**Who needs it**
- We sell cleaning machines to parks, campuses and site contractors. They want a battery-driven robot sweeper that clears pavements and yards without a driver.
- It picks up leaves, grit, cans and small bottles among people on foot.

**What it must do**
- Clean a strip at least 1,100 mm wide in one pass, at 3 km/h or more.
- Carry 75 kg of litter, in at least 120 litres, and at least 80 litres of water to hold down dust.
- Work 6 hours on a charge. The system is 48 V, with an average draw of 1,400 W.
- Climb a 15% slope fully loaded, and cross 25 mm dropped kerbs from standstill.
- Turn round on a path 3 m wide.
- Slow down near people. If it still touches someone, it stops and presses with less than 250 N.

**Limits**
- At most 2,000 mm long, 1,500 mm wide and 1,700 mm high, to pass gates and low branches.
- Empty mass 500 kg, for paving and trailers.
- Outdoor use in rain and dust, 0 to 35 °C. Electronics sealed to IP54.
- The dust filter comes out without tools.

**Our docking station (fixed)**
- The robot reverses in, and it fills, charges and empties there unattended.
- Two charging contacts, 620 mm apart and 580 mm above the ground, touch the robot's tail.
- The water spout ends 1,400 mm above the ground, 200 mm ahead of the contacts and 90 mm to the robot's left of centre.
- Litter falls into a floor pit at the tail.
- The station marks itself with a coded infrared beam, and takes start and stop commands over the mobile network.

**Volume and price**
- 80 machines a year.
- List price about €45,000. Tooling must be paid back within the first 240 machines.

## Design

**What the loads come to**

I estimate 573 kg empty, so 748 kg with 75 kg of litter and 100 kg allowed for water. On a 15% slope the weight pulls back with 748 × 9.81 × 0.148 = 1,090 N. Solid tyres add about 180 N. The other cases are a kerb caught by a side brush, a person touched by the front, a jammed bin, and a 300 N push on a body panel.

**Turning round in 3 m**

Two driven rear wheels and one trailing front wheel let the robot turn about the middle of its rear axle. Its farthest point, on the bumper, is 1,326 mm from there, so it needs 2.65 m. A steered front wheel at 45° lock on the same 875 mm wheelbase would turn about a point 875 mm to one side, and the bumper would then draw a 3.6 m circle. That fails, and it needs a steering drive as well.

**Throwing the litter instead of sucking it**

Suction that lifts bottles needs perhaps 25 m/s in a 150 mm duct at 4 kPa. That is 1.8 kW of air power, or about 3.5 kW at the motor, and 21 kWh over the shift. The battery alone would weigh about 200 kg.

So two side brushes sweep inward, and a 280 × 640 mm roller throws the litter up a sloping hood into the bin. A 400 W fan only draws off dust, through a 340 × 210 mm panel filter. The roller's 800 W motor gives 3.2 N m, which a 4:1 toothed belt turns into 12.8 N m at 600 rpm.

**Room for a bin between the wheels**

The bin sits low between the rear wheels, behind the roller. Wheel motors in line with their axles would take about 322 mm each of the 670 mm between the frame's side plates. I use right-angle gearboxes with the motors upright, which leaves a housing 436 mm wide. The water tank lies flat above the bin, and the battery sits ahead of the roller's throat.

**Wheel drives**

On the slope each wheel needs (1,090 + 180) × 0.2 / 2 = 127 N m. A 1 kW servo on a 60:1 gearbox gives 160 N m, and 320 N m at peak. Its 4 N m spring brake holds 240 N m at the wheel. Each C45 axle runs on two 32008 taper roller bearings in its own housing, so the gearbox carries torque and no wheel load.

**Side brushes that give way**

Each brush head hangs on two parallel links 170 mm long. These keep its 5° forward lean, so that only the half running inward sweeps. A rubber torsion spring lets the linkage swing 14° inward at a kerb, at 3 N m a degree: 42 N m. Each link takes half. Over bushes 26 mm apart that is 810 N, or 8 MPa on a 10 × 10 mm bush.

At the top of its travel the lift needs 88 × 167 / 66 = 223 N, and the actuator gives 1,000 N. Its pin works in a slot, so the brush follows the road. The roller's lift has the same slot. Even with all 31 kg of the roller group at the roller's axis it would need 304 × 250 / 88 = 864 N, and it also has 1,000 N.

**Tipping into the pit**

The bin tips 100° rearward about a low shaft, and two links swing the tailgate open. Litter and bin together weigh about 1,090 N, taken 240 mm from the shaft: 262 N m. Two 2,000 N actuators have a lever of 82 mm at the start and end of the stroke, which gives 329 N m. The 196 mm stroke takes 20 s to tip and 23 s to return. A floor pit needs no high lift, so I leave that out.

**Touching a person**

The bumper slides back 50 mm on two rods. Two springs of 1.3 N/mm, preloaded by 21.5 mm, reach 186 N together at the stop. A pressure-sensitive edge cuts the drive. Lidars and low sonars hold the robot to 0.3 m/s near anything. From that speed I estimate a stop in 35 mm, still to be tested.

**Frame and skins at 80 a year**

The frame is welded S235: sawn tube, laser-cut plate and a few turned parts. With all 748 kg at mid-wheelbase, the two 76 × 38 × 3 mm rails see about 75 MPa at their nut holes. That is a third of S235's yield of 235 MPa. Kerb shocks, fatigue at holes and welds, the jammed bin and the panel push have yet to be calculated.

The price decides the skins. Injection tools for shells about a metre long can't be paid back over 240 machines. The large shells and the tank are therefore rotomoulded HDPE with 5 mm walls and generous edge radii. Doors, lid and tail cover are vacuum-formed ASA. Small housings are printed in PA12, which needs no tool.

HDPE moves: 658 mm × 40 K × 0.000138 = 3.6 mm between a side panel's fixings. Each panel is therefore fast at its middle standoff and slides in slots at the outer two. The bin is stainless 304, since it lives wet.

**What is bought**

Drives, actuators, bearings, brushes, fan, filter, battery, sensors and computer are catalogue parts. The controller board is our own.

**Wiring and hoses**

Current runs from the battery through a 150 A fuse, an isolator and a contactor to the drives. The safety relay opens the contactor while the computer stays on. Looms follow both rails and pass the bulkhead through split glands. Slack loops cross to the brush heads and roller arms. The spray hoses run outside the electrics bay.

**Building and servicing it**

The frame is welded and coated first. Wheel drives, nose, front wheel and roller follow, then fan and bin, brush heads and bumper, then battery and electronics, then tank and skins. The hood is lowered over the sensor mast, and the top lidar is then screwed on from above. Filter, doors and brush discs come last.

The filter leaves by the left door, whose lock turns by a folding hand grip. Two knobs free the filter's cover, the shaker's plug is pulled off, and four knobs free the frame. For a new roller brush, a hatch, the right arm and a chamber door come off, and the brush slides off its shaft.

**Check against the brief**

- Strip of 1,100 mm: to be tested. At its edges the tips stand 3.5 mm off the road until the head's weight bends the front tufts.
- Speed: met, 3.6 km/h.
- Litter: 75 kg met by the dump drive; volume met, an estimated 135 litres heaped.
- Water: met, an estimated 96 litres.
- Average draw of 1,400 W: to be tested. Roller, fan and brushes are rated at 1,380 W together, so the roller must run well below its rating.
- Six hours: to be tested with that draw; if it holds, 9,600 Wh / 1,400 W = 6.9 h.
- Slope: met, 127 of 160 N m.
- Kerb of 25 mm: not met on paper, up to 666 N m needed against 640 N m. With the front wheel already up, the rear wheels put about 6,500 N on the kerb's edge, 97 mm ahead of their axle. That takes 630 N m of their joint peak of 640 N m. The tyres' drag can add 180 × 0.2 = 36 N m, which is too much, so the lighter build or a lower gear that still gives 3 km/h must bring a reserve. A 50 mm kerb taken square from standstill would need over 900 N m, so it is beyond this design.
- Turning: met, 2.65 m.
- People: springs 186 N at the front; slowing down and the whole stop to be tested. Tail and flanks can't feel a touch while the robot drives, and the tail sonars are muted at the dock, so the 250 N isn't shown there. Yielding safety edges must be added to both; they aren't in the model yet.
- Size: met, 1,818 mm long, about 1,350 mm wide with both brushes swung out, 1,520 mm high.
- Empty mass: missed, 573 kg estimated against 500 kg. Frame and battery make up nearly half. Before release 73 kg must come off, from the frame first and then from other parts, with strength and stiffness still to be worked out.
- Weather and IP54: to be tested. On a hot day I expect 70 °C inside the electronics box, so computer, switch and router are bought for 75 °C.
- Filter without tools: met. Knobs hold the cover and the frame, and the shaker motor's lead has a plug that parts by hand. A slot in the door's lock would need a screwdriver, so the lock has a hand grip, which a key secures against passers-by. The opened door lies back only 10 mm from the body, so the grip folds flat and stands 7 mm proud.
- Station: positions met. The contacts sit either side of the tailgate, and an open trough lies under the spout. A receiver at the tail reads the beam, and a 4G router carries the commands. Unattended docking is to be tested.
- Price and tooling payback: not costed. Rotomoulding, formed sheet, laser-cut plate and catalogue drives serve it. Parts, labour and tools must be priced before release.

Two more weak spots remain. The centre of mass lies only 200 mm ahead of the rear axle and 575 mm up, so the nose lifts at 200 / 575 × 9.81 = 3.4 m/s². Climbing the 15% slope, it lifts at 3.4 − 0.148 × 9.81 = 1.9 m/s², and the motors' peak can exceed that. The drives' speed ramps therefore hold pulling away to 0.8 m/s², with full torque left for the kerb. Reversing is held to 0.1 m/s. If the spring brakes stop the robot dead from that speed, its motion can raise the centre of mass by only 0.1² / (2 × 9.81) = 0.5 mm. On the slope that centre lies 112 mm ahead of where the rear wheels stand, so the front wheel lifts by 0.5 / 112 × 875 = 4 mm; from 0.3 m/s it would be about 40 mm. The brakes can thus close at once in every stop, and a forward one has just the bumper's 50 mm. Two skids stand behind the wheels. Before release both limits must be worked out anew for the lighter machine, and be proved on the slope with a full load. The swinging brush linkage also passes the frame's cross tube by only 3 mm. Welding tolerance can use that up, so the lug of the brush lift must be cut back there. The lighter build due before release isn't in the model yet, which still has the 573 kg one.

design.py (build123d, millimetres) builds the pieces and their assembly, and ends with product, the parts list, where each made piece names the folder of its shop programs. Its other words: bodies: what moves as one, the first standing still; joins: how the copies of a body hold; joints: a tree, each at 0 in the pose drawn; stops: copies that meet at the end of a range; loops: pins that close a linkage; couples: gears, screws, belts and cables; followers: pushed along until they touch; rolls: how it runs on the floor; springs: their two ends; cables: drawn only; order: each copy with the way it comes from, and how far; show: about six seconds of the product at work; along: threaded on before the wire is fixed; carries: the load of its use; yearly: how many are made in a year; spec: the ratings, loads, sizes and flows of such a product; drives: what moves each axis; tools: tool points with their payload; tolerances: datums, sizes and fits that matter, by piece. Part 1 of 6:

FILE: design.py
"""Autonomous street sweeper, 1800 x 1300 x 1520. The nose points to -y; body and chassis pieces share the vehicle's datum."""
import math
from functools import cache

from build123d import *


SIDES = (1, -1)
X, Y, Z = Vector(1, 0, 0), Vector(0, 1, 0), Vector(0, 0, 1)
CUT, KEEP = Mode.SUBTRACT, Mode.INTERSECT
T2, T3, T5, T6, T8, T10, T13 = 1.9, 3.04, 4.76, 6.35, 7.94, 9.53, 12.7  # stock sheet and plate
CLEAR = {3: 3.4, 4: 4.5, 5: 5.5, 6: 6.6, 8: 9, 10: 11, 12: 13.5}  # ISO 273 medium
WALL, EDGE_R, BODY_EDGE_R = 5, 9, 13  # rotomouldings; their edges are round enough for the powder to fill
PANEL, LID_FLANGE = 4, 4.4  # formed sheet; the flange of the lid thins less than its walls
PRINT_WALL = 3

# Green body
BELT_Z, ROOF_Z, SEAM_Y, TAIL_Y = 620, 1240, 982, 1680
GASKET = 2  # 3 mm foam, squeezed by a third
HOOD_END = SEAM_Y - GASKET
CREASE_X, BODY_X, SHOULDER_R, TAIL_R = 270, 460, 50, 35
# Along the crease: y, z, crown at the middle, fall of the shoulder
HOOD_ROWS = [(101, 560, 20, 58), (132, 780, 20, 70), (168, 905, 20, 86), (210, 1000, 18, 102), (290, 1088, 14, 110),
             (414, 1168, 9, 108), (567, 1221, 4, 98), (745, ROOF_Z, 0, 90)]
DECK_ROWS = [(SEAM_Y - 20, ROOF_Z, 0, 90), (1260, 1229, 0, 86), (1520, 1199, 0, 83), (TAIL_Y + 40, 1162, 0, 82)]
# Half outline of the hood's raised field: x and place along the crease (0 to 1) at its foot, then at its brim
FIELD_ROWS = [(232, 0.99, 190, 0.99), (204, 0.84, 158, 0.84), (178, 0.70, 132, 0.715), (132, 0.612, 102, 0.648), (0, 0.6, 0, 0.64)]
FIELD_FLANK = [(-0.3, -2.5), (0.25, 3), (0.75, 17), (1.3, 22.5)]  # share of the way from foot to brim, and height
FIELD_RISE = [20, 20, 20, 20, 20, 19, 11, -3]
STEP = 3  # depth of the styling steps
CHEEK_LINE = [(159, 605), (164, 750, 300), (229, 901, 38), (445, 901)]
ARCH = [(-80, 655, 14), (80, 655, 14), (101, 745, 200), (101, 887, 99), (-101, 887, 99), (-101, 745, 200)]
ARCH_Y, ARCH_RIM = 198, 28
ARCH_RIB = [(-26, ARCH[0][1], 10), (0, ARCH[0][1] + 16, 18), (26, ARCH[0][1], 10)]
GROOVE_Z, GROOVE_H, GROOVE_Y = 976, 50, 210
LAMP_X, LAMP_R, LAMP_FROM, LAMP_SPAN, LAMP_H = 100, 470, 3, 40, 36  # the groove curves back from LAMP_X
FLANGE_X = 412  # inner edge of the hood's flanges
DOOR = [(264, 630, 12), (278, 880, 260), (455, 1046, 280), (760, 1058, 900), (946, 1058, 12), (946, 630, 12)]
DOOR_FIELD = [(400, 692, 25), (400, 848, 25), (640, 872, 900), (897, 850, 35), (897, 692, 35)]
DOOR_LAP, DOOR_GAP, DOOR_GASKET = 14, 3, 4.5
DOOR_TUBE, DOOR_TUBE_WALL, DOOR_TUBE_R, DOOR_BEND, DOOR_FRAME = 19.05, 1.6, 2, 70, [(885, 666), (306, 666), (322, 893), (885, 893)]
LOCK_AT, HINGE_ZS = (477, 922), (736, 958)
CHEVRON = [(1195, 645, 11), (1290, 645, 11), (1162, 806, 14), (1328, 1056, 14), (1236, 1056, 11), (1070, 806, 14)]
CHEVRON_PITCH, CHEVRON_DEEP = 205, 7
REAR_FIELD = [(950, 600), (950, 1042), (1330, 1028, 1500), (1625, 982, 15), (1625, 600)]
HATCH_X, HATCH_Z = 247, 964  # opening for the bin
LID_Y, LID_Z, LID_SLOPE, LID_SIZE = 1325, 1238, -4.5, (470, 570, 32)
FILLER_AT = (90, 1500)

# Turret and sensors
TURRET_Y, TURRET_Z, TURRET_X = (752, 932), 1410, (250, 166)
LIDAR_Y, PEDESTAL_Z, PEDESTAL_D, LIDAR_D, HEIGHT = 842, 1448, 170, 102, 1520
COLLAR_D, COLLAR_H, COLLAR_BORE, MAST_PLATE_D, PEDESTAL_GAP = 154, 24, 136, 128, 5  # the pedestal laps over the collar with room to move
SCREEN_T, DISPLAY, DISPLAY_Z = 2, (284, 118), 1322
SCREEN = [(-228, 1246, 3), (228, 1246, 3), (154, 1400, 5), (-154, 1400, 5)]

# Black body
BAND_Z, LEDGE_Z, NOSE_Z, JOINT_Y, JOINT_GAP = 468, 412, 232, 259, 5
BAND_BACK_Y, NOSE_BACK_Y, SLOT_SWEEP, SLOT_R = 150, 155, 23, 700
BAND_R, SHIELD_XS, FACET_XS, SHIELD_RISE = 1400, (118, 217), (132, 348), (0.9, 8)  # the band's shield and its facets, at foot and brow
NOSE_BOW = (22, 1150, 468)  # front, radius, half width
PLATE_Y, PLATE_Z, PLATE_SIZE = 31, 320, (222, 76)
SKIRT_X, SKIRT_IN_X, SCOOP_X, REAR_Y = 482, 428, 455, 1690
SKIRT_CREASE_Z, ARCH_LIP, LIP_RISE = 552, [(200, 100), (200, 424), (420, 345, 185), (446, 100)], 4
# The roller is changed through a notch in the right panel, which a hatch covers
ROLLER_NOTCH, HATCH_SCREWS = (600, 335), [(650, 400), (840, 400)]
AXLE_Y, WHEEL_D, WHEEL_W, TRACK = 1190, 400, 110, 860

# Frame
TUBE, RAIL_H, TUBE_WALL, TUBE_R = 38.1, 76.2, 3, 4
CHEEK_X, RAIL_Z, CLEARANCE, FRAME_END = 335, 480, 110, 1644
RAIL_X = CHEEK_X + T10
RAIL_MID, RAIL_OUT, RAIL_TOP = RAIL_X + TUBE / 2, RAIL_X + TUBE, RAIL_Z + RAIL_H
CROSS_YS = (NOSE_BACK_Y, 430)
POST_Y, BEAM_Z, HOOP_Z = SEAM_Y + WALL + T5, 925, 1092
DECK_Z = BEAM_Z + TUBE
MAST_TOP, MAST_ARM_Y = PEDESTAL_Z - WALL - T5, 690
STAY, STAY_X, DIMPLE_X = 19.05, 408, BODY_X - 6
STAY_AT = (MAST_ARM_Y - STAY / 2, HOOP_Z + STAY / 2)
# A side panel is fast at its middle standoff; at the outer two it slides on the spigots, 3.6 for 40 K
PANEL_FIXINGS, STANDOFF_THREAD, SPIGOT_D, SPIGOT_L, PANEL_SLIDE = [(288, 507), (946, 507), (1524, 448)], 18, 10, WALL + 0.9, 4.5
PANEL_SLOT = SPIGOT_D + 1
# Steel sleeves take the body screws' pull, and the shells float on them by 4.5: 40 K need 2.4 a side, the welded frame 1.5.
# The band is fast at its inner screws, and slides 3 on sleeves at the outer two, 1.7 for 40 K
SLEEVE_D, FLOAT_HOLE, BODY_SLEEVE, BAND_SLEEVE, BAND_SLIDE, BAND_SCREW_XS, BAND_SCREW_Z = 10, 19, 2 * WALL + GASKET, 3.5, 3, (110, 310), 592
HANGER_X, CARRIER_Z, BUMPER_D, BUMPER_Y = 170, 190, 28.575, -88
BUMPER_Z = CARRIER_Z + T10 - BUMPER_D / 2
# The bar's ends stay ahead of the raised side brushes over its whole travel
BUMPER_STRAIGHT, BUMPER_R, BUMPER_TURN, BUMPER_END, TOW_PIN_D = 480, 280, 33, 120, 15.875
# The bumper slides back on two sprung rods. Corner lidars and low sonars hold the robot to 0.3 m/s near anything, and from that it stops in 35
BUMPER_TRAVEL, CARRIER_YS, ROD_D, ROD_X, ROD_Z, ROD_GUIDE_Y = 50, (-55, -12), 19.05, 212, 176, 122
TOW_BEAM_Y, TOW_BEAM_ZS, ROD_Y = CARRIER_YS[1] + BUMPER_TRAVEL, (ROD_Z - 22, ROD_Z + 22), CARRIER_YS[0] + T10
BUMPER_LIP, BUMPER_SCREW_Y, EDGE_OUTLET_Z = (-32, 17), -47, -24
# Two safety sonars look ahead under the bumper, between the brushes. They cover its width from 0.45 to 1.5 m ahead, and slowing from full speed takes 0.5 m
LOW_SONAR_AT = (125, 131)
BUMPER_SPRING = {"wire": 2, "outer": 25, "active_coils": 10, "free_length": 105}  # 28 N at rest, 93 N at the stop

# Hubs of the three wheels: two 32008 bearings back to back
HUB_FLANGE_D, HUB_FLANGE, HUB_D, HUB_L, HUB_PILOT, HUB_PCD = 150, 10.5, 85, 80, 80, 130
BEARING_BORE, BEARING_OD, BEARING_T, SHOULDERS = 40, 68, 19, (25, 51)
SEAL_D, AXLE_FACE, AXLE_FLANGE_D, WHEEL_PCD, AXLE_END_D, AXLE_END, KEY_AT = 50, 96, 111, 90, 25, -105, -65
TRACTION_RATIO, PINION_Z = 60, -52
SWIVEL_Y, TRAIL, CASTOR_D, CASTOR_W, FORK_X = 265, 50, 280, 90, 60  # the hub's front threads lie 10 behind the cross tube
CROWN_Z = RAIL_Z - T10 - AXLE_FACE - T13

# Side brushes on parallel links. They lean forward, so that only the half that runs inward sweeps.
BRUSH_X, BRUSH_Y, BRUSH_D, DISC_D, DISC_Z, HEAD_Z, BRUSH_PIN_Z = 428, 208, 464, 260, 142, 160, 112
LINK_X, LINK_GAP, LINK_L, LINK_W, LINK_DROOP, LINK_Y, LINK_ZS, LINK_EAR = 286, 39, 170, 36, 14, 450, (242, 312), (-73, 30)
BRUSH_TILT, BRUSH_FOOT_R = 5, 205
NOZZLE_AT = (498, 148)
# A bracket under each rail holds conduit and hose 35 below the nose's wing; from there they loop freely outboard of it
LEAD_AT, LEAD_PITCH, LEAD_HOLE = (402, 306, 330), 30, 16.2
# Each linkage hangs in a rubber torsion spring on a square post: a kerb swings the disc in behind the bumper's end
SWING_W, SWING_ZS, SWING_POST, SWING_RANGE = 42, (352, 452), 22.225, [-4, 14]
SWING_AT, BRACE_Y = (LINK_X + LINK_GAP / 2 + T5 + 0.5 + SWING_W / 2, 445), CROSS_YS[1] + TUBE + 4
# A spring takes about 40 N of the head's 88, and the bristles press with the rest
BRUSH_SPRING, ANCHORS, ANCHOR_OUT = {"wire": 2, "outer": 16, "active_coils": 68, "free_length": 164}, [(450, 400), (285, 236)], 20
HOOK = 4.05  # from the anchor's axis to the middle of the hook's wire
BRUSH_SPRING_L = math.dist(*ANCHORS) + 2 * HOOK
# Each end of a link has a welded boss with a flanged bush in both ends: half of a kerb's 42 N m puts 10 MPa on their edges
BOSS_D, BOSS_L, BOSS_PILOT, BUSH_D, BUSH_L, BUSH_FLANGE = 22, 36, 13, 14, 10, (20, 1)
FORK_HALF = LINK_GAP / 2 + T5

# Actuators
PIN_D, EYE_D, LIFT_STROKE, DUMP_STROKE, ACTUATOR_BASE, LIFT_OUT, DUMP_OUT = 10, 26, 50, 250, 124, 35, 223
FLOAT_SLOT = 26  # a lift only raises its brush; at work its pin stands in the middle of this slot, and the brush follows the road 27 or more up and down
LIFT_OUTS = (LIFT_OUT, LIFT_OUT, LIFT_STROKE - LIFT_OUT)  # the brush lifts pull, the roller lift pushes

# Main roller
ROLLER_Y, ROLLER_D, ROLLER_L, ROLLER_SHAFT, MOTOR_SHAFT, ROLLER_SPIGOT, LUG_W = 840, 280, 640, 19.05, 14, 70, 14
ARM_PIVOT, ARM_EAR, SHAFT_D, LEVER_HUB_D, LEVER_HUB_L = (590, 170), (502, 235), 25.4, 44, 35
IDLER_BOLTS, NECK_D, NECK_L, ROLLER_PIN_AT = [(642, 188), (642, 142)], 28, 28.8, 17
BELT_CENTRES, BELT_RISE, BELT_W, PULLEY_X, TEETH, BELT_PITCH = 301.2, 35, 20, 407, (20, 80), 5
ROLLER_AT = (ROLLER_Y, ROLLER_D / 2)
MOTOR_AT = (ROLLER_Y - BELT_CENTRES * math.cos(math.radians(BELT_RISE)), ROLLER_D / 2 + BELT_CENTRES * math.sin(math.radians(BELT_RISE)))
PULLEY_HALF, PULLEY_RECESS = BELT_W / 2 + 2, 4
MOTOR_SHAFT_END = PULLEY_X + PULLEY_HALF - PULLEY_RECESS - RAIL_OUT
BELT_SLACKEN, BELT_TIGHTEN = 8, 4  # travel of the motor in its slots
# The belt runs in a closed case: the arm and two plates welded flush with it make the back, and a pan is screwed onto them over a foam gasket
GUARD_X, GUARD_W, GUARD_R, GUARD_END, GUARD_WALL, GUARD_SEAT, GUARD_EAR = RAIL_OUT + T10, 32, 72, 45, 2.5, 6, 6
GUARD_SCREWS = [(-82, 0), *((u, s * v) for u, v in ((90, 74), (285, 57)) for s in SIDES)]
CHAMBER_Y, BULKHEAD_Y, RUBBER, FRINGE_T, STRIP_Z, SKIRT_SLOT = 675, 1000, 5, 3, 124, 10
THROAT_X, THROAT_TURN, THROAT_ZS, FLAP_XS = 205, 33, (545, 715), (90, 270)
# The hood's visor runs forward under the arms' shaft and carries the front flap, whose tongues pass the bristles by 12 or more however far they lift
FLAP_Y, FLAP_Z, VISOR_DRAIN = 558, 127, 6
# The hood turns the litter up at 48 degrees, over the throat's sill; behind the battery it opens out for cans and bottles
ROLLER_HOOD = [(BULKHEAD_Y - 2.2, 728), (893, 620), (860, 456), (708, 288), (CHAMBER_Y, 205), (CHAMBER_Y, 148), (FLAP_Y, CLEARANCE + 1), (FLAP_Y, FLAP_Z + 12)]
FLAP_FACE = FLAP_Y - T3 - FRINGE_T
FLAP_KNEE, FLAP_TIP, FLAP_TONGUES, CAP_Z = 84, (FLAP_Y + 54, 1), 6, 540

# Bin, filter, fan and tank
HOUSING_X, HOUSING_END, HOUSING_FOOT, FILTER_Z, FILTER_Y, FILTER_SIZE, FILTER_SEAL = 218, 1650, 290, 808 + T3, 1123, (340, 210, 70), 5
SHAKER_Z, FILTER_WINDOW, FAN_Y, FAN_Z = FILTER_Z + FILTER_SEAL + FILTER_SIZE[2], (-199, 199, FILTER_Z - 1, 951), 1145, 835
# The posts stand in holes of the roof, 8.5 from the filter, and are welded from below: no bead lies under the gasket
FILTER_POST_D, POST_OFF, POST_SPIGOT = 19, 18, (12, 6)
# Pins in the shaker's frame, 0.6 from the filter, keep it in the middle of its foam and clear of the posts
FILTER_PIN, FILTER_PIN_OFF = (6, 14), 3.6
SHAKER_PLUG_AT, SHAKER_PLUG_L = (45, FILTER_Y, 915), 40  # on the end of the shaker's motor
EXHAUST_D, EXHAUST_AT, EXHAUST_BEND, EXHAUST_DROP = 80, (105, -150, 57), 55, 390
BIN_X, BIN_R, BIN_PIVOT, GATE_Y, DUMP_ANGLE, CRANK_R, CRANK_X = 213, 578, (1590, 330), 1655, 100, 128, 306
# The bin is filled from above, rear first: 135 litres heaped back from its lip, 150 to the top of its sides.
# Its front wall follows its swing; tipped, the rear slope falls at 58 degrees
BIN_FLOOR, BIN_TOP = [(1041, 511), (1015, 390), (1017, 255), (1052, 122), (1447, 122), (HOUSING_END, 304)], 790
BIN_TIE, SILL, DEFLECTOR = (1608, 238), [(BULKHEAD_Y + T5, THROAT_ZS[0] - 4), (1036, 512)], [(1095, 728), (1205, 770)]
# Two links from the bin swing the tailgate open, and draw it shut on its gasket
GATE_HINGE, GATE_HINGE_X, GATE_ZS, GATE_PINS, GATE_GRIP, EAR_GAP = (1660, 950), 165, (266, 938), [(1350, 555), (1630, 700)], 12.2, 11.2
GATE_LINK_X = BIN_X - T2 - 2 * T5 - 0.5
WIPER_T = 6
TAIL_X, TAIL_ZS, BIN_GASKET, BAFFLE_X, GUIDE = 237, (402, 929), 8, 100, (31.75, 15.875)
GATE_EDGE, GATE_EDGE_LIP = (11, 16), 1.5  # a safety edge wraps the gate's sides and foot, and leads the steel by 16
TANK_X, TANK_YS, TANK_TOPS, TANK_Z, NECK_Z, STRAP_X = 428, (1034, FRAME_END), (1225, 1163), DECK_Z + T3 + RUBBER, 1238, 200
NECK_BORE, SPOUT_D, DRAIN_D, OUTLET_AT, OVERFLOW_AT, DRAIN_AT = 60, 48, 32, (285, 1075), (262, 1270), (262, 1420)
FULL_Z, OVERFLOW_Z = 1178, 1187

# Battery and electronics
TRAY_Z, BATTERY_Y, BATTERY_SIZE = 457, 665, (560, 350, 260)
SHELF_Z, BOX_Y, BOX_SIZE, BUFFER_H, BOARD_SIZE, BOARD_AT, STANDOFF_H = 735, 645, (560, 280, 100), 20, (140, 90), (150, 590), 10
CABLE_WAY, RAIL_HOLE_Y, SHAKER_HOLE, GROMMET_D, WASHER_T = (240, 224), 1555, (1110, 930), 20, 1.6
LOOM_HOLE, LOOM_X, LOOM_RISE, BULKHEAD_WAYS, GROMMET_RIM = 50, 373, 110, [(298, 671), (295, 594)], 2
# Sockets along the front and the rear edge of the controller board
SOCKETS = {name: (x, -37) for name, x in {"24 V": -52, "horn": -38, "right lamp": -27, "left lamp": -16, "computer": -2, "right sonar": 15,
                                          "left sonar": 32, "front CAN": 50}.items()}
SOCKETS |= {name: (x, 37) for name, x in {"level": -54, "inertial": -41, "right tail lamp": -28, "left tail lamp": -17, "warning light": -6,
                                          "shaker": 5, "valve": 16, "pump": 27, "fan": 39, "rear CAN": 52}.items()}
# The bay is shut toward the road: power plate, battery in its tray, roller hood and two sills make its floor, and foam fills the joints between them
BAY_FOAM, JOINT_FOAM, POST_FOAM, TRAY_FOAM, PANEL_SQUEEZE = 12, 6, 20, 15, 4
POWER_X, BAY_SILL_Z, TRAY_YS, CHARGE_LEAD = RAIL_OUT - 6, 544, (BATTERY_Y - 185, BATTERY_Y + 185), (412, 580)
# Leads leave it by split glands, two in the power plate and four in the bulkhead: the bore of each lane, 0 where it is plugged
WAY_PITCH, WAY_BORES = 11, {"Left way gland": (4, 4, 6, 4, 5, 0, 5, 9, 8), "Right way gland": (0, 4, 6, 4, 5, 0, 5, 6, 8)}
MOTOR_BORES = (10, 0, 5, 0, 6, 0, 0, 0, 5)
BULKHEAD_BORES = {"Left loom gland": (4, 4, 5, 7, 5, 4, 4, 4, 5, 0, 0, 4, 4), "Left motor gland": MOTOR_BORES,
                  "Right loom gland": (0, 0, 8, 7, 5, 4, 0, 5, 4, 0, 0, 4, 4), "Right motor gland": MOTOR_BORES}
# Nine lanes in a square, and four for thin cables in the gaps between them
LANES = [(WAY_PITCH * u, WAY_PITCH * v) for steps in ((0, 1, 2), (0.5, 1.5)) for v in steps for u in steps]
# The electronics box is a welded tub under a gasketed cover, both anodised inside and out to radiate the computer's heat.
# It has four split cable entries: side, end, and x, height and bore of each lead
BOX_LIP, ENTRY_X, ENTRY_Z, ENTRY_SIZE = 12, 118, 32, (204, 48)
# The router's aerial sits on the cover, under the plastic hood and to the right of the filter's way out
AERIAL_AT, AERIAL_D, AERIAL_H, AERIAL_LEAD_X = (-260, 740), 46, 15, 183
ENTRIES = {
    "Board front entry": (1, -1, [(BOARD_AT[0] + x, 46, {"24 V": 6, "computer": 5, "front CAN": 5}.get(name, 4)) for name, (x, y) in SOCKETS.items() if y < 0]),
    "Board rear entry": (1, 1, [(BOARD_AT[0] + x, 46, 5 if name in ("shaker", "pump", "rear CAN") else 4) for name, (x, y) in SOCKETS.items()
                                if y > 0 and name != "inertial"] + [(112, 15, 5), (AERIAL_LEAD_X, 15, 3)]),
    "Computer front entry": (-1, -1, [(-25, 42, 5), (-45, 42, 7), (-100, 42, 5), *((x, 42, 3) for x in (-130, -145, -160, -190))]),
    "Computer rear entry": (-1, 1, [(-60, 37, 4), (-80, 42, 5), *((x, 44, 5) for x in (-130, -150, -200)), *((x, 15, 5) for x in (-105, -155, -175)),
                                    (-130, 15, 6), (-195, 15, 6)]),
}
POWER_Z, BOX_Z = RAIL_TOP + T3, SHELF_Z + BUFFER_H + T3
COVER_Z = BOX_Z + BOX_SIZE[2] + GASKET + T2
WING_X, WING_ZS, WING_TOP = 292, (795, 958), 1042  # the drivers sit on two wings of the bulkhead
LOOM_FEET = [(815, RAIL_TOP + T5), (1230, RAIL_TOP)]
# The lock's short cam draws up behind a steel keeper on the frame: the hollow seal's 40 N/m put 55 N on it
KEEPER_X, KEEPER_W, KEEPER_OFF, CAM_L, CAM_W, CAM_T, CAM_RAMP = STAY_X - 6 - T13, 16, 22, 36, 32, 5, (11, 3)
KEEPER_RISE = math.degrees(math.atan2(STAY_AT[1] - LOCK_AT[1], STAY_AT[0] - LOCK_AT[0]))
HINGE_AT = (BODY_X + DOOR_GAP + PANEL, 954)


# ---------------------------------------------------------------- Where everything sits

def aim(point, way, across=None):
    """A place whose z axis points along way."""
    way = Vector(way).normalized()
    return Plane(point, across or (Y if abs(way.X) > 0.99 else X - way * way.X), way).location


def pair(x, thickness):
    """A plate drawn from x = 0, on the left and on the right."""
    return [Pos(x, 0, 0), Pos(-x - thickness, 0, 0)]


def outward(x, points):
    """Places on both flanks that face out."""
    return [aim((s * x, y, z), X * s) for s in SIDES for y, z in points]


def twins(points, way):
    """Places at these points and their mirror images, all facing one way."""
    return [aim((s * x, y, z), way) for s in SIDES for x, y, z in points]


def circle(diameter, count, z=0, start=0):
    return [Rot(0, 0, start + 360 * k / count) * Pos(diameter / 2, 0, z) for k in range(count)]


def on(places, spots):
    return [place * spot for place in places for spot in spots]


def yz(place):
    return place.position.Y, place.position.Z


HERE, FLIP = [Location()], Rot(180, 0, 0)
DRIVE_HUBS = outward(RAIL_X, [(AXLE_Y, WHEEL_D / 2)])
HUBS = DRIVE_HUBS + [aim((0, SWIVEL_Y, RAIL_Z - T10), -Z)]
CASTOR_AT = (SWIVEL_Y + TRAIL, CASTOR_D / 2)
LINKS = [[Pos(s * LINK_X, LINK_Y, z) * Rot(LINK_DROOP, 0, 0) for s in SIDES] for z in LINK_ZS]
FRAME_PINS, HEAD_PINS = [(LINK_Y, z) for z in LINK_ZS], [yz(link[0] * Pos(0, -LINK_L, 0)) for link in LINKS]
LINK_BOSSES = outward(LINK_X - BOSS_L / 2, [pin for ends in zip(FRAME_PINS, HEAD_PINS) for pin in ends])
LEAN = Pos(0, BRUSH_Y, HEAD_Z) * Rot(BRUSH_TILT, 0, 0) * Pos(0, -BRUSH_Y, -HEAD_Z)
BRUSH_AXIS = Plane(LEAN).z_dir
BRUSHES = [LEAN * aim((s * BRUSH_X, BRUSH_Y, 0), Z, X * s) for s in SIDES]
CRANK = Pos(0, *BIN_PIVOT) * Rot(DUMP_ANGLE / 2, 0, 0)
# Rod ends: both brush lifts, the roller lift, both dump cranks. Each actuator hangs plumb above its rod end.
LIFT_ENDS = [(s * LINK_X, *yz(LINKS[1][0] * Pos(0, *LINK_EAR))) for s in SIDES] + [(T10 / 2 - RAIL_OUT, *ARM_EAR)]
DUMP_ENDS = [(s * (CRANK_X + T10 / 2), *yz(CRANK * Pos(0, -CRANK_R, 0))) for s in SIDES]
LIFT_TOPS = [(x, y, z + ACTUATOR_BASE + LIFT_STROKE + out) for (x, y, z), out in zip(LIFT_ENDS, LIFT_OUTS)]
DUMP_TOPS = [(x, y, z + ACTUATOR_BASE + DUMP_STROKE + DUMP_OUT) for x, y, z in DUMP_ENDS]
ROLLER_UNITS = [aim((s * RAIL_OUT, *ROLLER_AT), X * -s) for s in SIDES]
BIN_UNITS = [aim((s * (HOUSING_X + T3 + T13), *BIN_PIVOT), X * s, Z) for s in SIDES]
ARM_UNITS = [aim((s * CHEEK_X, *ARM_PIVOT), X * -s, -Y) for s in SIDES]
LEVER_HUBS = [aim((s * RAIL_OUT - LEVER_HUB_L, *ARM_PIVOT), X) for s in SIDES] + outward(CRANK_X - LEVER_HUB_L, [BIN_PIVOT])
SWINGS = [Pos(s * SWING_AT[0], SWING_AT[1], SWING_ZS[0]) for s in SIDES]
LEAD_BRACKETS = [Pos(s * LEAD_AT[0], *LEAD_AT[1:]) * Rot(0, 0, 90 - 90 * s) for s in SIDES]
SPRING_ANCHORS = [aim((s * (LINK_X - FORK_HALF), *at), X * -s) for s in SIDES for at in ANCHORS]
SPRING_ENDS = [[(anchor * Pos(0, 0, ANCHOR_OUT)).position for anchor in SPRING_ANCHORS[k:k + 2]] for k in (0, 2)]
ROLLER_MOTOR = [aim((RAIL_OUT, *MOTOR_AT), X)]
PULLEYS = [aim((PULLEY_X, *at), X) for at in (MOTOR_AT, ROLLER_AT)]
GUARD = aim((GUARD_X, *ROLLER_AT), X) * Rot(0, 0, 180 - BELT_RISE)
FAN = [aim((-HOUSING_X - T3, FAN_Y, FAN_Z), -X, -Z)]
EXHAUST = [FAN[0] * aim(EXHAUST_AT, -Y, X)]
FILTER_POSTS = [Pos(s * (FILTER_SIZE[0] / 2 + POST_OFF), FILTER_Y + d, FILTER_Z) for d in (-90, 90) for s in SIDES]
SHAKER_SEATS = on(FILTER_POSTS, [Pos(0, 0, SHAKER_Z + T6 - FILTER_Z)])
LAMPS = [Pos(s * LAMP_X, GROOVE_Y + LAMP_R, GROOVE_Z) * Rot(0, 0, s * (LAMP_FROM + LAMP_SPAN / 2)) for s in SIDES]
LAMP_DEEP, LENS_T, VISOR_Y = 10, 6, 872
VISORS = [Pos(0, VISOR_Y, 0) * Rot(0, 0, turn) for turn in (0, 180)]
LID = Pos(0, LID_Y, LID_Z) * Rot(LID_SLOPE, 0, 0)
FUNNEL = LID * Pos(FILLER_AT[0], FILLER_AT[1] - LID_Y - 2, LID_SIZE[2])
HINGES = [aim((s * HINGE_AT[0], HINGE_AT[1], z), Z * s, X * s) for s in SIDES for z in HINGE_ZS]
LOCKS = [aim((s * HINGE_AT[0], *LOCK_AT), X * s, Y.rotate(Axis.X, KEEPER_RISE)) for s in SIDES]
BOARD_POSTS = [Pos(BOARD_AT[0] + s * (BOARD_SIZE[0] / 2 - 5), BOARD_AT[1] + t * (BOARD_SIZE[1] / 2 - 5), BOX_Z) for s in SIDES for t in SIDES]
BUFFERS = twins([(250, BOX_Y + t * 120, SHELF_Z) for t in SIDES], Z)

# Bought units with two fixing ears: what it is, size, grams, finish, places
UNITS = {
    "Isolator": ("sealed battery isolator switch 48 V 200 A, with terminal boots", (60, 60, 55), 350, "red plastic", [Pos(-170, 285, POWER_Z)]),
    "Main fuse": ("covered fuse holder with 150 A 80 V fuse", (70, 36, 34), 160, "black plastic", [Pos(-275, 285, POWER_Z)]),
    "Auxiliary fuse": ("covered fuse holder with 30 A 58 V fuse", (50, 30, 30), 70, "black plastic", [Pos(-165, 218, POWER_Z)]),
    "Charge fuse": ("covered fuse holder with 50 A 80 V fuse", (50, 30, 30), 70, "black plastic", [Pos(-78, 218, POWER_Z)]),
    "Branch fuses": ("covered blade fuse block 32 V, two rails: 20, 7.5 and 5 A on 24 V, 10 and 5 A on 12 V", (90, 30, 32), 130, "black plastic",
                     [Pos(-270, 325, POWER_Z)]),
    "Charge relay": ("potted solid-state charging relay 60 V 63 A, CAN", (80, 40, 34), 300, "black plastic", [Pos(25, 218, POWER_Z)]),
    "Contactor": ("sealed contactor 48 V 200 A, breaks 1000 A, with precharge and mirror contact, 24 V coil", (64, 60, 68), 550, "black plastic", [Pos(-65, 285, POWER_Z)]),
    "Fuse box": ("covered, fused distribution block 48 V, 10 ways", (130, 70, 40), 500, "black plastic", [Pos(75, 285, POWER_Z)]),
    "Safety relay": ("configurable safety relay 24 V: two-channel inputs for stop button, lidars, sonars, dock receiver and brake release, two 8k2 edge inputs, "
                     "speed monitor, monitored reset, eight safe outputs, CAN", (110, 50, 60), 400, "yellow plastic", [Pos(235, 285, POWER_Z)]),
    "Converter 24 V": ("isolated dc converter 48 V to 24 V 25 A", (130, 90, 50), 1500, "aluminium", [Pos(-252, 392, POWER_Z)]),
    "Converter 12 V": ("isolated dc converter 48 V to 12 V 15 A", (120, 80, 42), 900, "aluminium", [Pos(-85, 392, POWER_Z)]),
    "Brush driver": ("two-channel brushless driver 48 V 2 x 8 A, safe torque off, CAN", (120, 80, 38), 600, "black paint", [Pos(80, 392, POWER_Z)]),
    "Actuator driver": ("five-channel actuator driver 24 V 5 x 6 A, current limit, safe torque off, CAN", (130, 80, 38), 600, "black paint",
            [Pos(250, 392, POWER_Z)]),
    "Horn": ("horn 24 V 0.5 A", (60, 30, 48), 250, "black plastic", [Pos(140, 218, POWER_Z)]),
    "Low sonar": ("safety ultrasonic sensor 24 V, two-channel output, range 2.5 m, lobe 70 x 10 degrees, IP67", (46, 38, 12), 70, "black plastic",
                  twins([(LOW_SONAR_AT[0], TOW_BEAM_Y, LOW_SONAR_AT[1])], -Y)),
    "Traction driver": ("servo drive 48 V 30 A, 75 A peak, safe torque off, CAN", (125, 100, 48), 1100, "black paint",
                        [aim((s * WING_X, BULKHEAD_Y, WING_ZS[0]), -Y, Z) for s in SIDES]),
    "Roller driver": ("brushless driver 48 V 25 A, 50 A peak, safe torque off, CAN", (120, 100, 44), 900, "black paint", [aim((WING_X, BULKHEAD_Y, WING_ZS[1]), -Y, Z)]),
    "Brake chopper": ("brake chopper 48 V with 1.5 ohm resistor, 2 kW for 5 s", (120, 90, 44), 800, "aluminium", [aim((-WING_X, BULKHEAD_Y, WING_ZS[1]), -Y, Z)]),
    "Brake release": ("latching brake release lever for two Bowden cables, with positive-break safety switch, 2 NC", (110, 34, 30), 320, "red plastic",
                      [aim((140, BULKHEAD_Y, 765), -Y)]),
    "Drain cock": ("ball valve DN20 with hose tail, on a foot", (46, 36, 40), 240, "brass", [aim((HOUSING_X + T3 + T13, 1604, 205), X)]),
    "Navigation computer": ("fanless navigation computer 12 V 60 W, rated to 75 degrees C", (210, 140, 66), 3200, "aluminium", [Pos(-115, 615, BOX_Z)]),
    "Ethernet switch": ("Ethernet switch 12 V, 8 ports, rated to 75 degrees C", (110, 50, 30), 350, "grey paint", [Pos(-150, 748, BOX_Z)]),
    "Router": ("4G router 12 V with SMA socket for an outside aerial, rated to 75 degrees C", (90, 50, 28), 300, "grey paint", [Pos(150, 748, BOX_Z)]),
    "Inertial unit": ("inertial measuring unit 5 V, CAN", (44, 44, 22), 90, "orange paint", [Pos(0, 748, BOX_Z)]),
    "Water pump": ("diaphragm pump 24 V 30 W, 2 l/min, 4 bar, with strainer and pressure switch", (150, 70, 62), 900, "black plastic",
                   [aim((HOUSING_X + T3, 1140, 750), X)]),
    "Water valve": ("solenoid valve 24 V 5 W, push-in inlet 8 mm, twin push-in outlet 6 mm", (44, 36, 56), 220, "brass", [aim((HOUSING_X + T3, 1160, 630), X)]),
    "Shaker motor": ("vibration motor 24 V 20 W, with two-pole socket for a beaded rubber plug", (90, 46, 44), 650, "aluminium", [Pos(0, FILTER_Y, SHAKER_Z + T6)]),
}
# The same, screwed to the mouldings at the rear; but for the last two
REAR_UNITS = {
    "Tail lamp": ("LED tail lamp 24 V 2 W", (90, 48, 16), 110, "red plastic", twins([(360, REAR_Y, 511)], Y)),
    "Charging contact": ("sprung charging contact 60 V 50 A", (70, 34, 16), 200, "copper", twins([(310, REAR_Y, 580)], Y)),
    "Tail sonar": ("safety ultrasonic sensor 24 V, two-channel output", (46, 38, 12), 70, "black plastic", twins([(310, REAR_Y, 455)], Y)),
    "Start panel": ("control station 24 V with key switch and lit reset button, IP65", (90, 44, 22), 150, "black plastic", [aim((325, TAIL_Y, 860), Y)]),
    "Warning light": ("LED warning light 24 V 6 W", (130, 40, 22), 160, "orange plastic", [aim((0, TAIL_Y, 1095), Y)]),
    "Rear cameras": ("rear depth camera and monitoring camera in one housing, 12 V", (130, 44, 26), 260, "black plastic", [aim((0, TAIL_Y, 1010), Y)]),
    "Dock receiver": ("receiver for the dock's coded infrared beam 24 V, two-channel output, range 1.5 m, IP67", (60, 40, 22), 90, "black plastic",
                      [aim((325, TAIL_Y, 740), Y)]),
    "Corner sonar": ("safety ultrasonic sensor 24 V, two-channel output", (46, 38, 12), 70, "black plastic", outward(SKIRT_X, [(1596, 510)])),
    "Door buffer": ("rubber door buffer on a foot", (46, 16, HINGE_AT[0] - BODY_X + STEP), 15, "black plastic", outward(BODY_X - STEP, [(1036, 648)])),
}
STOP_BUTTON = aim((-300, TAIL_Y, 860), Y)
ON_WASHERS = ("Sill screw", "Band screw", "Seam screw", "Roller motor screw")
ON_WIDE_WASHERS, WIDE_WASHER_T = ("Side panel screw", "Shoulder screw", "Swing screw", "Rod stop screw", "Body screw", "Outer band screw"), 2
CORNER_LIDARS = twins([(418, 195, LEDGE_Z)], Z)

SCREWS = {
    "Hub screw": ("ISO4762 M10x35", on(DRIVE_HUBS, circle(HUB_PCD, 6, HUB_FLANGE))),
    "Swivel screw": ("ISO4762 M10x20", on(HUBS[2:], circle(HUB_PCD, 6, HUB_FLANGE))),
    "Wheel bolt": ("ISO4017 M12x20", on(DRIVE_HUBS, circle(WHEEL_PCD, 5, AXLE_FACE + 7))),
    "Fork bolt": ("ISO4017 M12x25", on(HUBS[2:], circle(WHEEL_PCD, 5, AXLE_FACE + T13))),
    "Brush motor screw": ("ISO7380 M6x16", on(BRUSHES, on(circle(96, 4, HEAD_Z, 45), [FLIP]))),
    "Brush screw": ("ISO4762 M8x30", on(BRUSHES, on(circle(84, 3, DISC_Z - 18 - WASHER_T, 30), [FLIP]))),
    "Bumper screw": ("ISO7380 M8x12", twins([(x, BUMPER_SCREW_Y, CARRIER_Z + T10 + T3) for x in (76, 228)], Z)),
    "Rod screw": ("ISO4762 M10x25", twins([(ROD_X, CARRIER_YS[0], ROD_Z)], -Y)),
    "Rod stop screw": ("ISO7380 M6x16", twins([(ROD_X, ROD_GUIDE_Y + T6 + WIDE_WASHER_T, ROD_Z)], Y)),
    "Swing screw": ("ISO7380 M6x16", on(SWINGS, [Pos(0, 0, -WIDE_WASHER_T) * FLIP])),
    "Brace screw": ("ISO7380 M6x12", on(SWINGS, twins([(15, BRACE_Y + T5 - SWING_AT[1], z) for z in (12, 88)], Y))),
    "Idler screw": ("ISO4762 M10x20", [aim((-RAIL_OUT - T10, *at), -X) for at in IDLER_BOLTS]),
    "Shaft end screw": ("ISO7380 M5x12", [PULLEYS[0] * Pos(0, 0, PULLEY_HALF - PULLEY_RECESS + 1.2)]),
    "Guard screw": ("ISO7380 M4x12", [GUARD * Pos(*at, GUARD_EAR) for at in GUARD_SCREWS]),
    "Arm bearing bolt": ("ISO4017 M12x30", on(ARM_UNITS, circle(99, 2, 16.5))),
    "Chamber screw": ("ISO7380 M6x12", outward(RAIL_X + T3, [(681, 235), (700, 305), (930, 308), (997, 275)])),
    "Hatch screw": ("ISO7380 M6x16", [aim((-SCOOP_X - T3, *at), -X) for at in HATCH_SCREWS]),
    "Skirt screw": ("ISO7380 M6x16", outward(RAIL_X + 2 * T3 + RUBBER, [(ROLLER_Y + d, STRIP_Z) for d in (-135, -70, 70, 135)])),
    "Front flap screw": ("ISO7380 M6x16", twins([(x, FLAP_FACE - T3, FLAP_Z) for x in FLAP_XS], -Y)),
    "Flap screw": ("ISO7380 M6x16", twins([(x, BULKHEAD_Y - RUBBER - T3, STRIP_Z) for x in FLAP_XS], -Y)),
    "Roller bearing screw": ("ISO4762 M10x25", on(ROLLER_UNITS, circle(90, 2, 14))),
    "Roller motor screw": ("ISO7380 M6x20", on(ROLLER_MOTOR, circle(90, 4, T10 + WASHER_T, 10))),
    "Bin bearing bolt": ("ISO4017 M12x30", on(BIN_UNITS, circle(99, 2, 16.5))),
    "Tail cover screw": ("TAPPING 4.2x9.5", twins([(TAIL_X - 33, GATE_Y + T2 + PANEL, z) for z in (430, 665, 900)], Y)),
    "Fan screw": ("ISO7380 M6x12", on(FAN, on(circle(144, 4, -T3, 45), [FLIP]))),
    "Deck screw": ("ISO7380 M6x16", twins([(RAIL_MID, y, DECK_Z + T3) for y in (1080, 1320, 1560)], Z)),
    "Strap screw": ("ISO7380 M6x16", twins([(STRAP_X, 1013, DECK_Z + T3 + T2)], Z) + twins([(STRAP_X, FRAME_END + T2, BEAM_Z + TUBE / 2)], Y)),
    "Tray screw": ("ISO7380 M6x20", twins([(RAIL_MID, BOX_Y + d, RAIL_TOP + T5 + T3) for d in (-120, 0, 120)], Z)),
    "Battery screw": ("ISO7380 M8x16", twins([(BATTERY_SIZE[0] / 2 + 15, BATTERY_Y + d, TRAY_Z + T5 + 4) for d in (-140, 140)], Z)),
    "Power plate screw": ("ISO7380 M6x16", twins([(200, y + TUBE / 2, POWER_Z) for y in CROSS_YS], Z)),
    "Buffer screw": ("ISO7380 M6x12", on(BUFFERS, [Pos(0, 0, BUFFER_H + T3)])),
    "Cover screw": ("ISO7380 M5x10", twins([(BOX_SIZE[0] / 2 + 22, BOX_Y + d, COVER_Z) for d in (-125, 0, 125)], Z)),
    "Board screw": ("ISO7380 M3x6", on(BOARD_POSTS, [Pos(0, 0, STANDOFF_H + 1.6)])),
    "Unit screw": ("ISO7380 M5x8", [s for _, size, _, _, places in UNITS.values() for s in on(places, circle(size[0] + 16, 2, 3))]),
    "Rear unit screw": ("ISO7380 M4x16", [s for _, size, _, _, places in REAR_UNITS.values() for s in on(places, circle(size[0] + 16, 2, 3))]),
    "Stop button screw": ("ISO7380 M4x16", on([STOP_BUTTON], circle(62, 2, 3))),
    "Nose screw": ("ISO7380 M6x20", twins([(x, NOSE_BACK_Y + T5, z) for x, z in ((105, 440), (145, 395))], Y)),
    "Band screw": ("ISO7380 M6x20", twins([(BAND_SCREW_XS[0], BAND_BACK_Y + T3 + WASHER_T, BAND_SCREW_Z)], Y)),
    "Outer band screw": ("ISO7380 M6x20", twins([(BAND_SCREW_XS[1], BAND_BACK_Y + BAND_SLEEVE + WIDE_WASHER_T, BAND_SCREW_Z)], Y)),
    "Side panel screw": ("ISO7380 M6x16", outward(SKIRT_IN_X + SPIGOT_L + WIDE_WASHER_T, PANEL_FIXINGS)),
    "Sill screw": ("ISO7380 M6x20", twins([(440.5, y, BELT_Z + WALL + WASHER_T) for y in (480, 820)], Z)),
    "Body screw": ("ISO7380 M6x25", twins([(428, HOOD_END - WALL - WIDE_WASHER_T, z) for z in (700, 850, 1000)], -Y)),
    "Seam screw": ("ISO7380 M6x25", twins([(x, HOOD_END - WALL - WASHER_T, z) for x, z in ((95, 1200), (285, 1192))], -Y)),
    "Shoulder screw": ("ISO7380 M6x60", outward(DIMPLE_X + WIDE_WASHER_T, [STAY_AT])),
    "Corner lidar screw": ("ISO7380 M4x16", on(CORNER_LIDARS, circle(76, 2, 3, 90))),
    "Number plate screw": ("TAPPING 2.9x9.5", twins([(PLATE_SIZE[0] / 2 - 6, PLATE_Y - T2, PLATE_Z + t * (PLATE_SIZE[1] / 2 - 6)) for t in SIDES], -Y)),
    "Louvre screw": ("ISO7380 M4x16", twins([(35, ARCH_Y - PRINT_WALL, z) for z in (810, 841)], -Y)),
    "Lamp screw": ("ISO7380 M4x30", on(LAMPS, [Rot(0, 0, t * (LAMP_SPAN / 2 - 2)) * aim((0, -LAMP_R - LAMP_DEEP - LENS_T, 0), -Y) for t in SIDES])),
    "Pod screw": ("TAPPING 4.2x16", twins([(78, GROOVE_Y + WALL, GROOVE_Z - 6)], Y)),
    "Visor screw": ("TAPPING 4.2x13", on(VISORS, [aim((BODY_X - WALL, t * 68, 1098), -X) for t in SIDES])),
    "Turret screw": ("ISO7380 M4x20", twins([(212, LIDAR_Y + t * 55, ROOF_Z - WALL) for t in SIDES], -Z)),
    "Lidar screw": ("ISO7380 M5x12", twins([(36, LIDAR_Y + t * 18, PEDESTAL_Z - WALL) for t in SIDES], -Z)),
    "Pedestal screw": ("ISO7380 M5x12", on([Pos(0, LIDAR_Y, PEDESTAL_Z)], circle(115, 3, 0, 90))),
    "Hinge screw": ("ISO7380 M4x16", on(HINGES, [aim((-PANEL, 13, t * 30), X) for t in SIDES])),
    "Lid screw": ("ISO7380 M4x16", [LID * Pos(s * (LID_SIZE[0] / 2 - 10), y, LID_FLANGE) for s in SIDES for y in (-170, 0, 170)]),
    "Funnel screw": ("ISO7380 M4x16", [FUNNEL * Pos(s * 70, 0, PRINT_WALL) for s in SIDES]),
}

PLACES = {name: seats for name, (_, seats) in SCREWS.items()} | {name: unit[4] for name, unit in (UNITS | REAR_UNITS).items()} | {
    "Rail": twins([(RAIL_MID, CROSS_YS[0], RAIL_Z + RAIL_H / 2)], Y),
    "Cross tube": [aim((-RAIL_X, y + TUBE / 2, RAIL_Z + RAIL_H / 2), X) for y in CROSS_YS],
    "Front post": twins([(RAIL_MID, POST_Y + TUBE / 2, RAIL_TOP)], Z),
    "Rear post": twins([(RAIL_MID, FRAME_END - TUBE / 2, RAIL_TOP)], Z),
    "Rear beam": [aim((-RAIL_OUT, FRAME_END - TUBE / 2, BEAM_Z + TUBE / 2), X)],
    "Top beam": [aim((-RAIL_OUT, POST_Y + TUBE / 2, HOOP_Z + TUBE / 2), X)],
    "Bearer": twins([(RAIL_MID, POST_Y + TUBE, BEAM_Z + TUBE / 2)], Y),
    "Outrigger": outward(HOUSING_X + T3 + T13, [(FRAME_END - TUBE, RAIL_Z + RAIL_H / 2)]),
    "Mast arm": [aim((0, MAST_ARM_Y, HOOP_Z + TUBE / 2), Y)],
    "Mast": [Pos(0, LIDAR_Y, HOOP_Z + TUBE)],
    "Mast plate": [Pos(0, LIDAR_Y, MAST_TOP)],
    "Shoulder stay": [aim((-STAY_X, *STAY_AT), X)],
    "Shoulder spacer": outward(STAY_X, [STAY_AT]), "Lock keeper": pair(KEEPER_X, T13),
    "Panel standoff": outward(RAIL_OUT, PANEL_FIXINGS),
    "Panel tab": pair(RAIL_OUT - T10, T10),
    "Cheek": pair(CHEEK_X, T10),
    "Swivel plate": [Pos(0, SWIVEL_Y, RAIL_Z - T10)], "Swivel cap": [Pos(0, SWIVEL_Y, RAIL_Z)],
    "Nose plate": [Pos(0, NOSE_BACK_Y + T5 / 2, 0) * Rot(0, 0, turn) for turn in (0, 180)],
    "Body rail": [Pos(0, POST_Y - T5 / 2, 0) * Rot(0, 0, turn) for turn in (0, 180)],
    "Bumper hanger": pair(HANGER_X, T10),
    "Bumper carrier": [Pos(0, 0, CARRIER_Z)],
    "Tow lug": pair(50, T10),
    "Tow pin": [aim((-66, 34, 217), X)],
    "Rod lug": [Pos(s * ROD_X, ROD_Y - T10 / 2, 0) * Rot(0, 0, 90 - 90 * s) for s in SIDES],
    "Rod guide": [Pos(0, ROD_GUIDE_Y + T6 / 2, 0) * Rot(0, 0, turn) for turn in (0, 180)],
    "Bumper rod": twins([(ROD_X, ROD_Y, ROD_Z)], Y),
    "Swing housing": SWINGS, "Spring anchor": SPRING_ANCHORS,
    "Brush spring": [aim(top, end - top, X.cross(end - top)) * Pos(0, 0, -HOOK) for top, end in SPRING_ENDS],
    "Link fork": [Pos(s * LINK_X + d, 0, 0) for s in SIDES for d in (LINK_GAP / 2, -LINK_GAP / 2 - T5)],
    "Fork brace": [Pos(0, BRACE_Y + T5 / 2, 0) * Rot(0, 0, turn) for turn in (0, 180)],
    "Brush lift lug": pair(LINK_X - T10 / 2, T10),
    "Roller lift lug": pair(RAIL_OUT - T10, T10)[1:],
    "Dump lug": pair(CRANK_X, T10),
    "Bin hanger": pair(HOUSING_X + T3, T13),
    "Left housing wall": pair(HOUSING_X, T3)[:1], "Right housing wall": pair(HOUSING_X, T3)[1:], "Bin wiper": pair(HOUSING_X - WIPER_T, WIPER_T),
    **{f"{hand} throat guide": [Pos(s * THROAT_X, BULKHEAD_Y - T3 / 2 * math.sin(math.radians(THROAT_TURN)), 0) * Rot(0, 0, s * THROAT_TURN)]
       for hand, s in zip(("Left", "Right"), SIDES)},
    "Throat cap": [Pos(0, 0, CAP_Z) * Rot(0, turn, 0) for turn in (0, 180)],
    "Hub housing": HUBS,
    "Hub bearing cup": on(HUBS, [Pos(0, 0, SHOULDERS[1]), Pos(0, 0, SHOULDERS[0]) * FLIP]),
    "Hub seal": on(HUBS, [Pos(0, 0, HUB_L - 8)]),
    "Hub nut": on(HUBS, [Pos(0, 0, SHOULDERS[0] - BEARING_T) * FLIP]),
    "Drive axle": DRIVE_HUBS, "Kingpin": HUBS[2:],
    "Axle key": on(DRIVE_HUBS, [aim((AXLE_END_D / 2 - 4, 0, KEY_AT), X, Z)]),
    "Traction reducer": [aim((s * CHEEK_X, AXLE_Y, WHEEL_D / 2), X * s, Z) for s in SIDES],
    "Traction output": DRIVE_HUBS,
    "Traction rotor": [Pos(s * (CHEEK_X + PINION_Z), AXLE_Y, WHEEL_D / 2) for s in SIDES],
    "Drive rim": on(DRIVE_HUBS, [Pos(0, 0, TRACK / 2 - RAIL_X)]),
    "Fork crown": [Pos(0, SWIVEL_Y, CROWN_Z)],
    "Fork leg": pair(FORK_X, T8),
    "Front rim": [aim((0, *CASTOR_AT), X)],
    "Front bearing outer ring": outward(26, [CASTOR_AT]),
    "Wheel spacer": outward(40, [CASTOR_AT]),
    "Bearing spacer": [aim((-26, *CASTOR_AT), X)],
    "Front axle": outward(FORK_X + T8, [CASTOR_AT])[:1],
    "Front axle nut": outward(FORK_X + T8, [CASTOR_AT])[1:],
    "Lower link": LINKS[0], "Upper link": LINKS[1],
    "Link boss": LINK_BOSSES, "Link bush": on(LINK_BOSSES, [Pos(0, 0, BOSS_L), FLIP]),
    "Link pin": outward(LINK_X + FORK_HALF, FRAME_PINS + HEAD_PINS),
    "Link clip": outward(LINK_X - FORK_HALF - 1.3, FRAME_PINS + HEAD_PINS),
    "Head plate": [LEAN * Pos(0, 0, HEAD_Z + T6 / 2) * Rot(0, turn, 0) for turn in (0, 180)],
    "Head guard": [LEAN * Pos(0, 0, HEAD_Z + T6 + 25) * Rot(0, turn, 0) for turn in (0, 180)],

    "Brush gearmotor": on(BRUSHES, [Pos(0, 0, HEAD_Z + T6)]),
    "Conduit elbow": [place * Pos(16, 0, HEAD_Z + T6 + 62) * Rot(0, 0, turn) for place, turn in zip(BRUSHES, (-80, 25))],
    "Conduit bracket": LEAD_BRACKETS, "Frame elbow": [Pos(0, LEAD_PITCH / 2, 0) * place * FLIP for place in LEAD_BRACKETS],
    "Conduit nut": [Pos(0, LEAD_PITCH / 2, T3) * place for place in LEAD_BRACKETS], "Hose grommet": [Pos(0, -LEAD_PITCH / 2, T3) * place for place in LEAD_BRACKETS],
    "Brush flange": on(BRUSHES, [Pos(0, 0, DISC_Z)]),
    "Brush pin": on(BRUSHES, [aim((0, 0, BRUSH_PIN_Z), X)]),
    "Brush washer": on(SCREWS["Brush screw"][1], [Pos(0, 0, -WASHER_T)]), "Side brush disc": BRUSHES, "Side brush bristles": BRUSHES,
    "Mist nozzle": [LEAN * Pos(s * NOZZLE_AT[0], NOZZLE_AT[1], HEAD_Z + T6) * Rot(0, 0, s * 50 - 90) for s in SIDES],
    # The roller lift's motor lies aft of its rod, 7 or more from the right brush's swing
    "Lift actuator": [aim(top, -Z, way) for top, way in zip(LIFT_TOPS, (Y, Y, -Y))], "Lift rod": [aim(end, -Z, Y) for end in LIFT_ENDS],
    "Dump actuator": [aim(top, -Z, Y) for top in DUMP_TOPS], "Dump rod": [aim(end, -Z, Y) for end in DUMP_ENDS],
    "Actuator pin": [aim(p, X * (-p[0] if abs(p[0]) == LINK_X else p[0])) * Pos(0, 0, EYE_D / 2) for p in LIFT_TOPS + DUMP_TOPS + LIFT_ENDS + DUMP_ENDS],
    "Bumper bar": [Pos(0, BUMPER_Y, BUMPER_Z)], "Bumper plate": [Pos(0, 0, CARRIER_Z + T10)],
    "Roller core": [aim((0, *ROLLER_AT), X)],
    "Roller hub": outward(ROLLER_L / 2, [ROLLER_AT]), "Roller shaft": [aim((-RAIL_OUT - T10, *ROLLER_AT), X)],
    "Roller pin": [aim((ROLLER_L / 2 + ROLLER_PIN_AT, *ROLLER_AT), Y)],
    "Pulley key": [PULLEYS[1] * aim((ROLLER_SHAFT / 2 - 3.5, 0, 0), X, Z)],
    "Roller bearing": ROLLER_UNITS, "Bin bearing": BIN_UNITS, "Arm bearing": ARM_UNITS,
    "Arm bearing washer": on(SCREWS["Arm bearing bolt"][1], [Pos(0, 0, -2.5)]), "Arm set screw": on(ARM_UNITS, [aim((SHAFT_D / 2 + 6, 0, 31), X)]),
    "Roller bearing washer": on(SCREWS["Roller bearing screw"][1], [Pos(0, 0, -2)]), "Bin bearing washer": on(SCREWS["Bin bearing bolt"][1], [Pos(0, 0, -2.5)]),
    "Set screw": on(ROLLER_UNITS, [aim((ROLLER_SHAFT / 2 + 6, 0, 29), X)]) + on(BIN_UNITS, [aim((SHAFT_D / 2 + 6, 0, 31), X)]),
    "Drive arm": pair(RAIL_OUT, T10)[:1], "Idler arm": pair(RAIL_OUT, T10)[1:],
    "Guard plate": pair(GUARD_X - T3, T3)[:1], "Lower guard plate": pair(GUARD_X - T3, T3)[:1],
    "Lift lever": pair(RAIL_OUT - T10, T10)[1:],
    "Arm shaft": [aim((-RAIL_OUT - LEVER_HUB_L, *ARM_PIVOT), X)],
    "Lever hub": LEVER_HUBS, "Lever pin": on(LEVER_HUBS, [aim((0, 0, LEVER_HUB_L / 2), X)]),
    "Roller motor": ROLLER_MOTOR, "Motor pulley": PULLEYS[:1], "Roller pulley": PULLEYS[1:],
    "Pulley screw": [PULLEYS[1] * aim((0, ROLLER_SHAFT / 2 + 6, 0), Y)], "Shaft end washer": [PULLEYS[0] * Pos(0, 0, PULLEY_HALF - PULLEY_RECESS)],
    "Roller belt": [PULLEYS[1] * Rot(0, 0, 180 - BELT_RISE)],
    "Belt guard": [GUARD], "Guard gasket": [GUARD],
    "Chamber door": pair(RAIL_X, T3), "Side skirt": pair(RAIL_X + T3, RUBBER),
    "Skirt strip": outward(RAIL_X + T3 + RUBBER, [(ROLLER_Y + d, STRIP_Z) for d in (-102.5, 102.5)]),
    "Flap": [aim((0, BULKHEAD_Y, STRIP_Z), -Y)],
    "Flap strip": [aim((0, FLAP_FACE, FLAP_Z), -Y), aim((0, BULKHEAD_Y - RUBBER, STRIP_Z), -Y)],
    "Bin side": pair(BIN_X - T2, T2), "Bin doubler": pair(BIN_X - T2 - T10, T10), "Bin boss": outward(BIN_X - T2 - T5, GATE_PINS[:1]),
    "Tailgate lug": pair(GATE_HINGE_X - T10 / 2, T10), "Tailgate rib": pair(GATE_LINK_X - 2 - T5, T5), "Tailgate link": pair(GATE_LINK_X, T5),
    "Tailgate ear": [Pos(s * GATE_HINGE_X + d, 0, 0) for s in SIDES for d in (EAR_GAP / 2, -EAR_GAP / 2 - T5)],
    "Tailgate pin": [aim((s * (GATE_HINGE_X + EAR_GAP / 2 + T5), *GATE_HINGE), X * s, -Y) for s in SIDES],
    "Tailgate link pin": outward(BIN_X, GATE_PINS[:1]) + outward(GATE_LINK_X + T5 + 0.2, GATE_PINS[1:]),
    "Bin shaft": outward(BIN_X - T2 - T10, [BIN_PIVOT]), "Bin tie": [aim((T2 - BIN_X, *BIN_TIE), X)],
    "Dump crank": [place * CRANK for place in pair(CRANK_X, T10)],
    "Tail cover": [aim((0, GATE_Y + T2, sum(TAIL_ZS) / 2), Y)],
    "Dust filter": [Pos(0, FILTER_Y, FILTER_Z + FILTER_SEAL)], "Shaker frame": [Pos(0, FILTER_Y, SHAKER_Z)], "Filter gasket": [Pos(0, FILTER_Y, FILTER_Z)],
    "Filter post": FILTER_POSTS + [Pos(0, FILTER_Y + FILTER_SIZE[1] / 2 + POST_OFF, FILTER_Z)], "Shaker mount": on(SHAKER_SEATS, [Pos(0, 0, -T6 - BUFFER_H)]),
    "Filter knob": SHAKER_SEATS, "Cover knob": twins([(211, BULKHEAD_Y - GASKET - T3, 880)], -Y),
    "Filter pin": twins([(x, FILTER_Y + y, SHAKER_Z + T6 - FILTER_PIN[1] / 2)
                         for x, y in [(FILTER_SIZE[0] / 2 + FILTER_PIN_OFF, t * 55) for t in SIDES] + [(110, FILTER_SIZE[1] / 2 + FILTER_PIN_OFF)]], Z),
    "Filter stop": [aim((0, BULKHEAD_Y - GASKET, FILTER_Z + 40), Y)],
    "Shaker plug": [aim(SHAKER_PLUG_AT, X)],
    "Cover spacer": twins([(211, BULKHEAD_Y, 880)], -Y), "Exhaust hose": EXHAUST, "Hose clip": on(EXHAUST, [Pos(0, 0, 6)]),
    "Fan": FAN, "Tank deck": [Pos(0, 0, DECK_Z)],
    "Tank pad": [Pos(x, sum(TANK_YS) / 2, DECK_Z + T3) for x in (STRAP_X, -STRAP_X)],
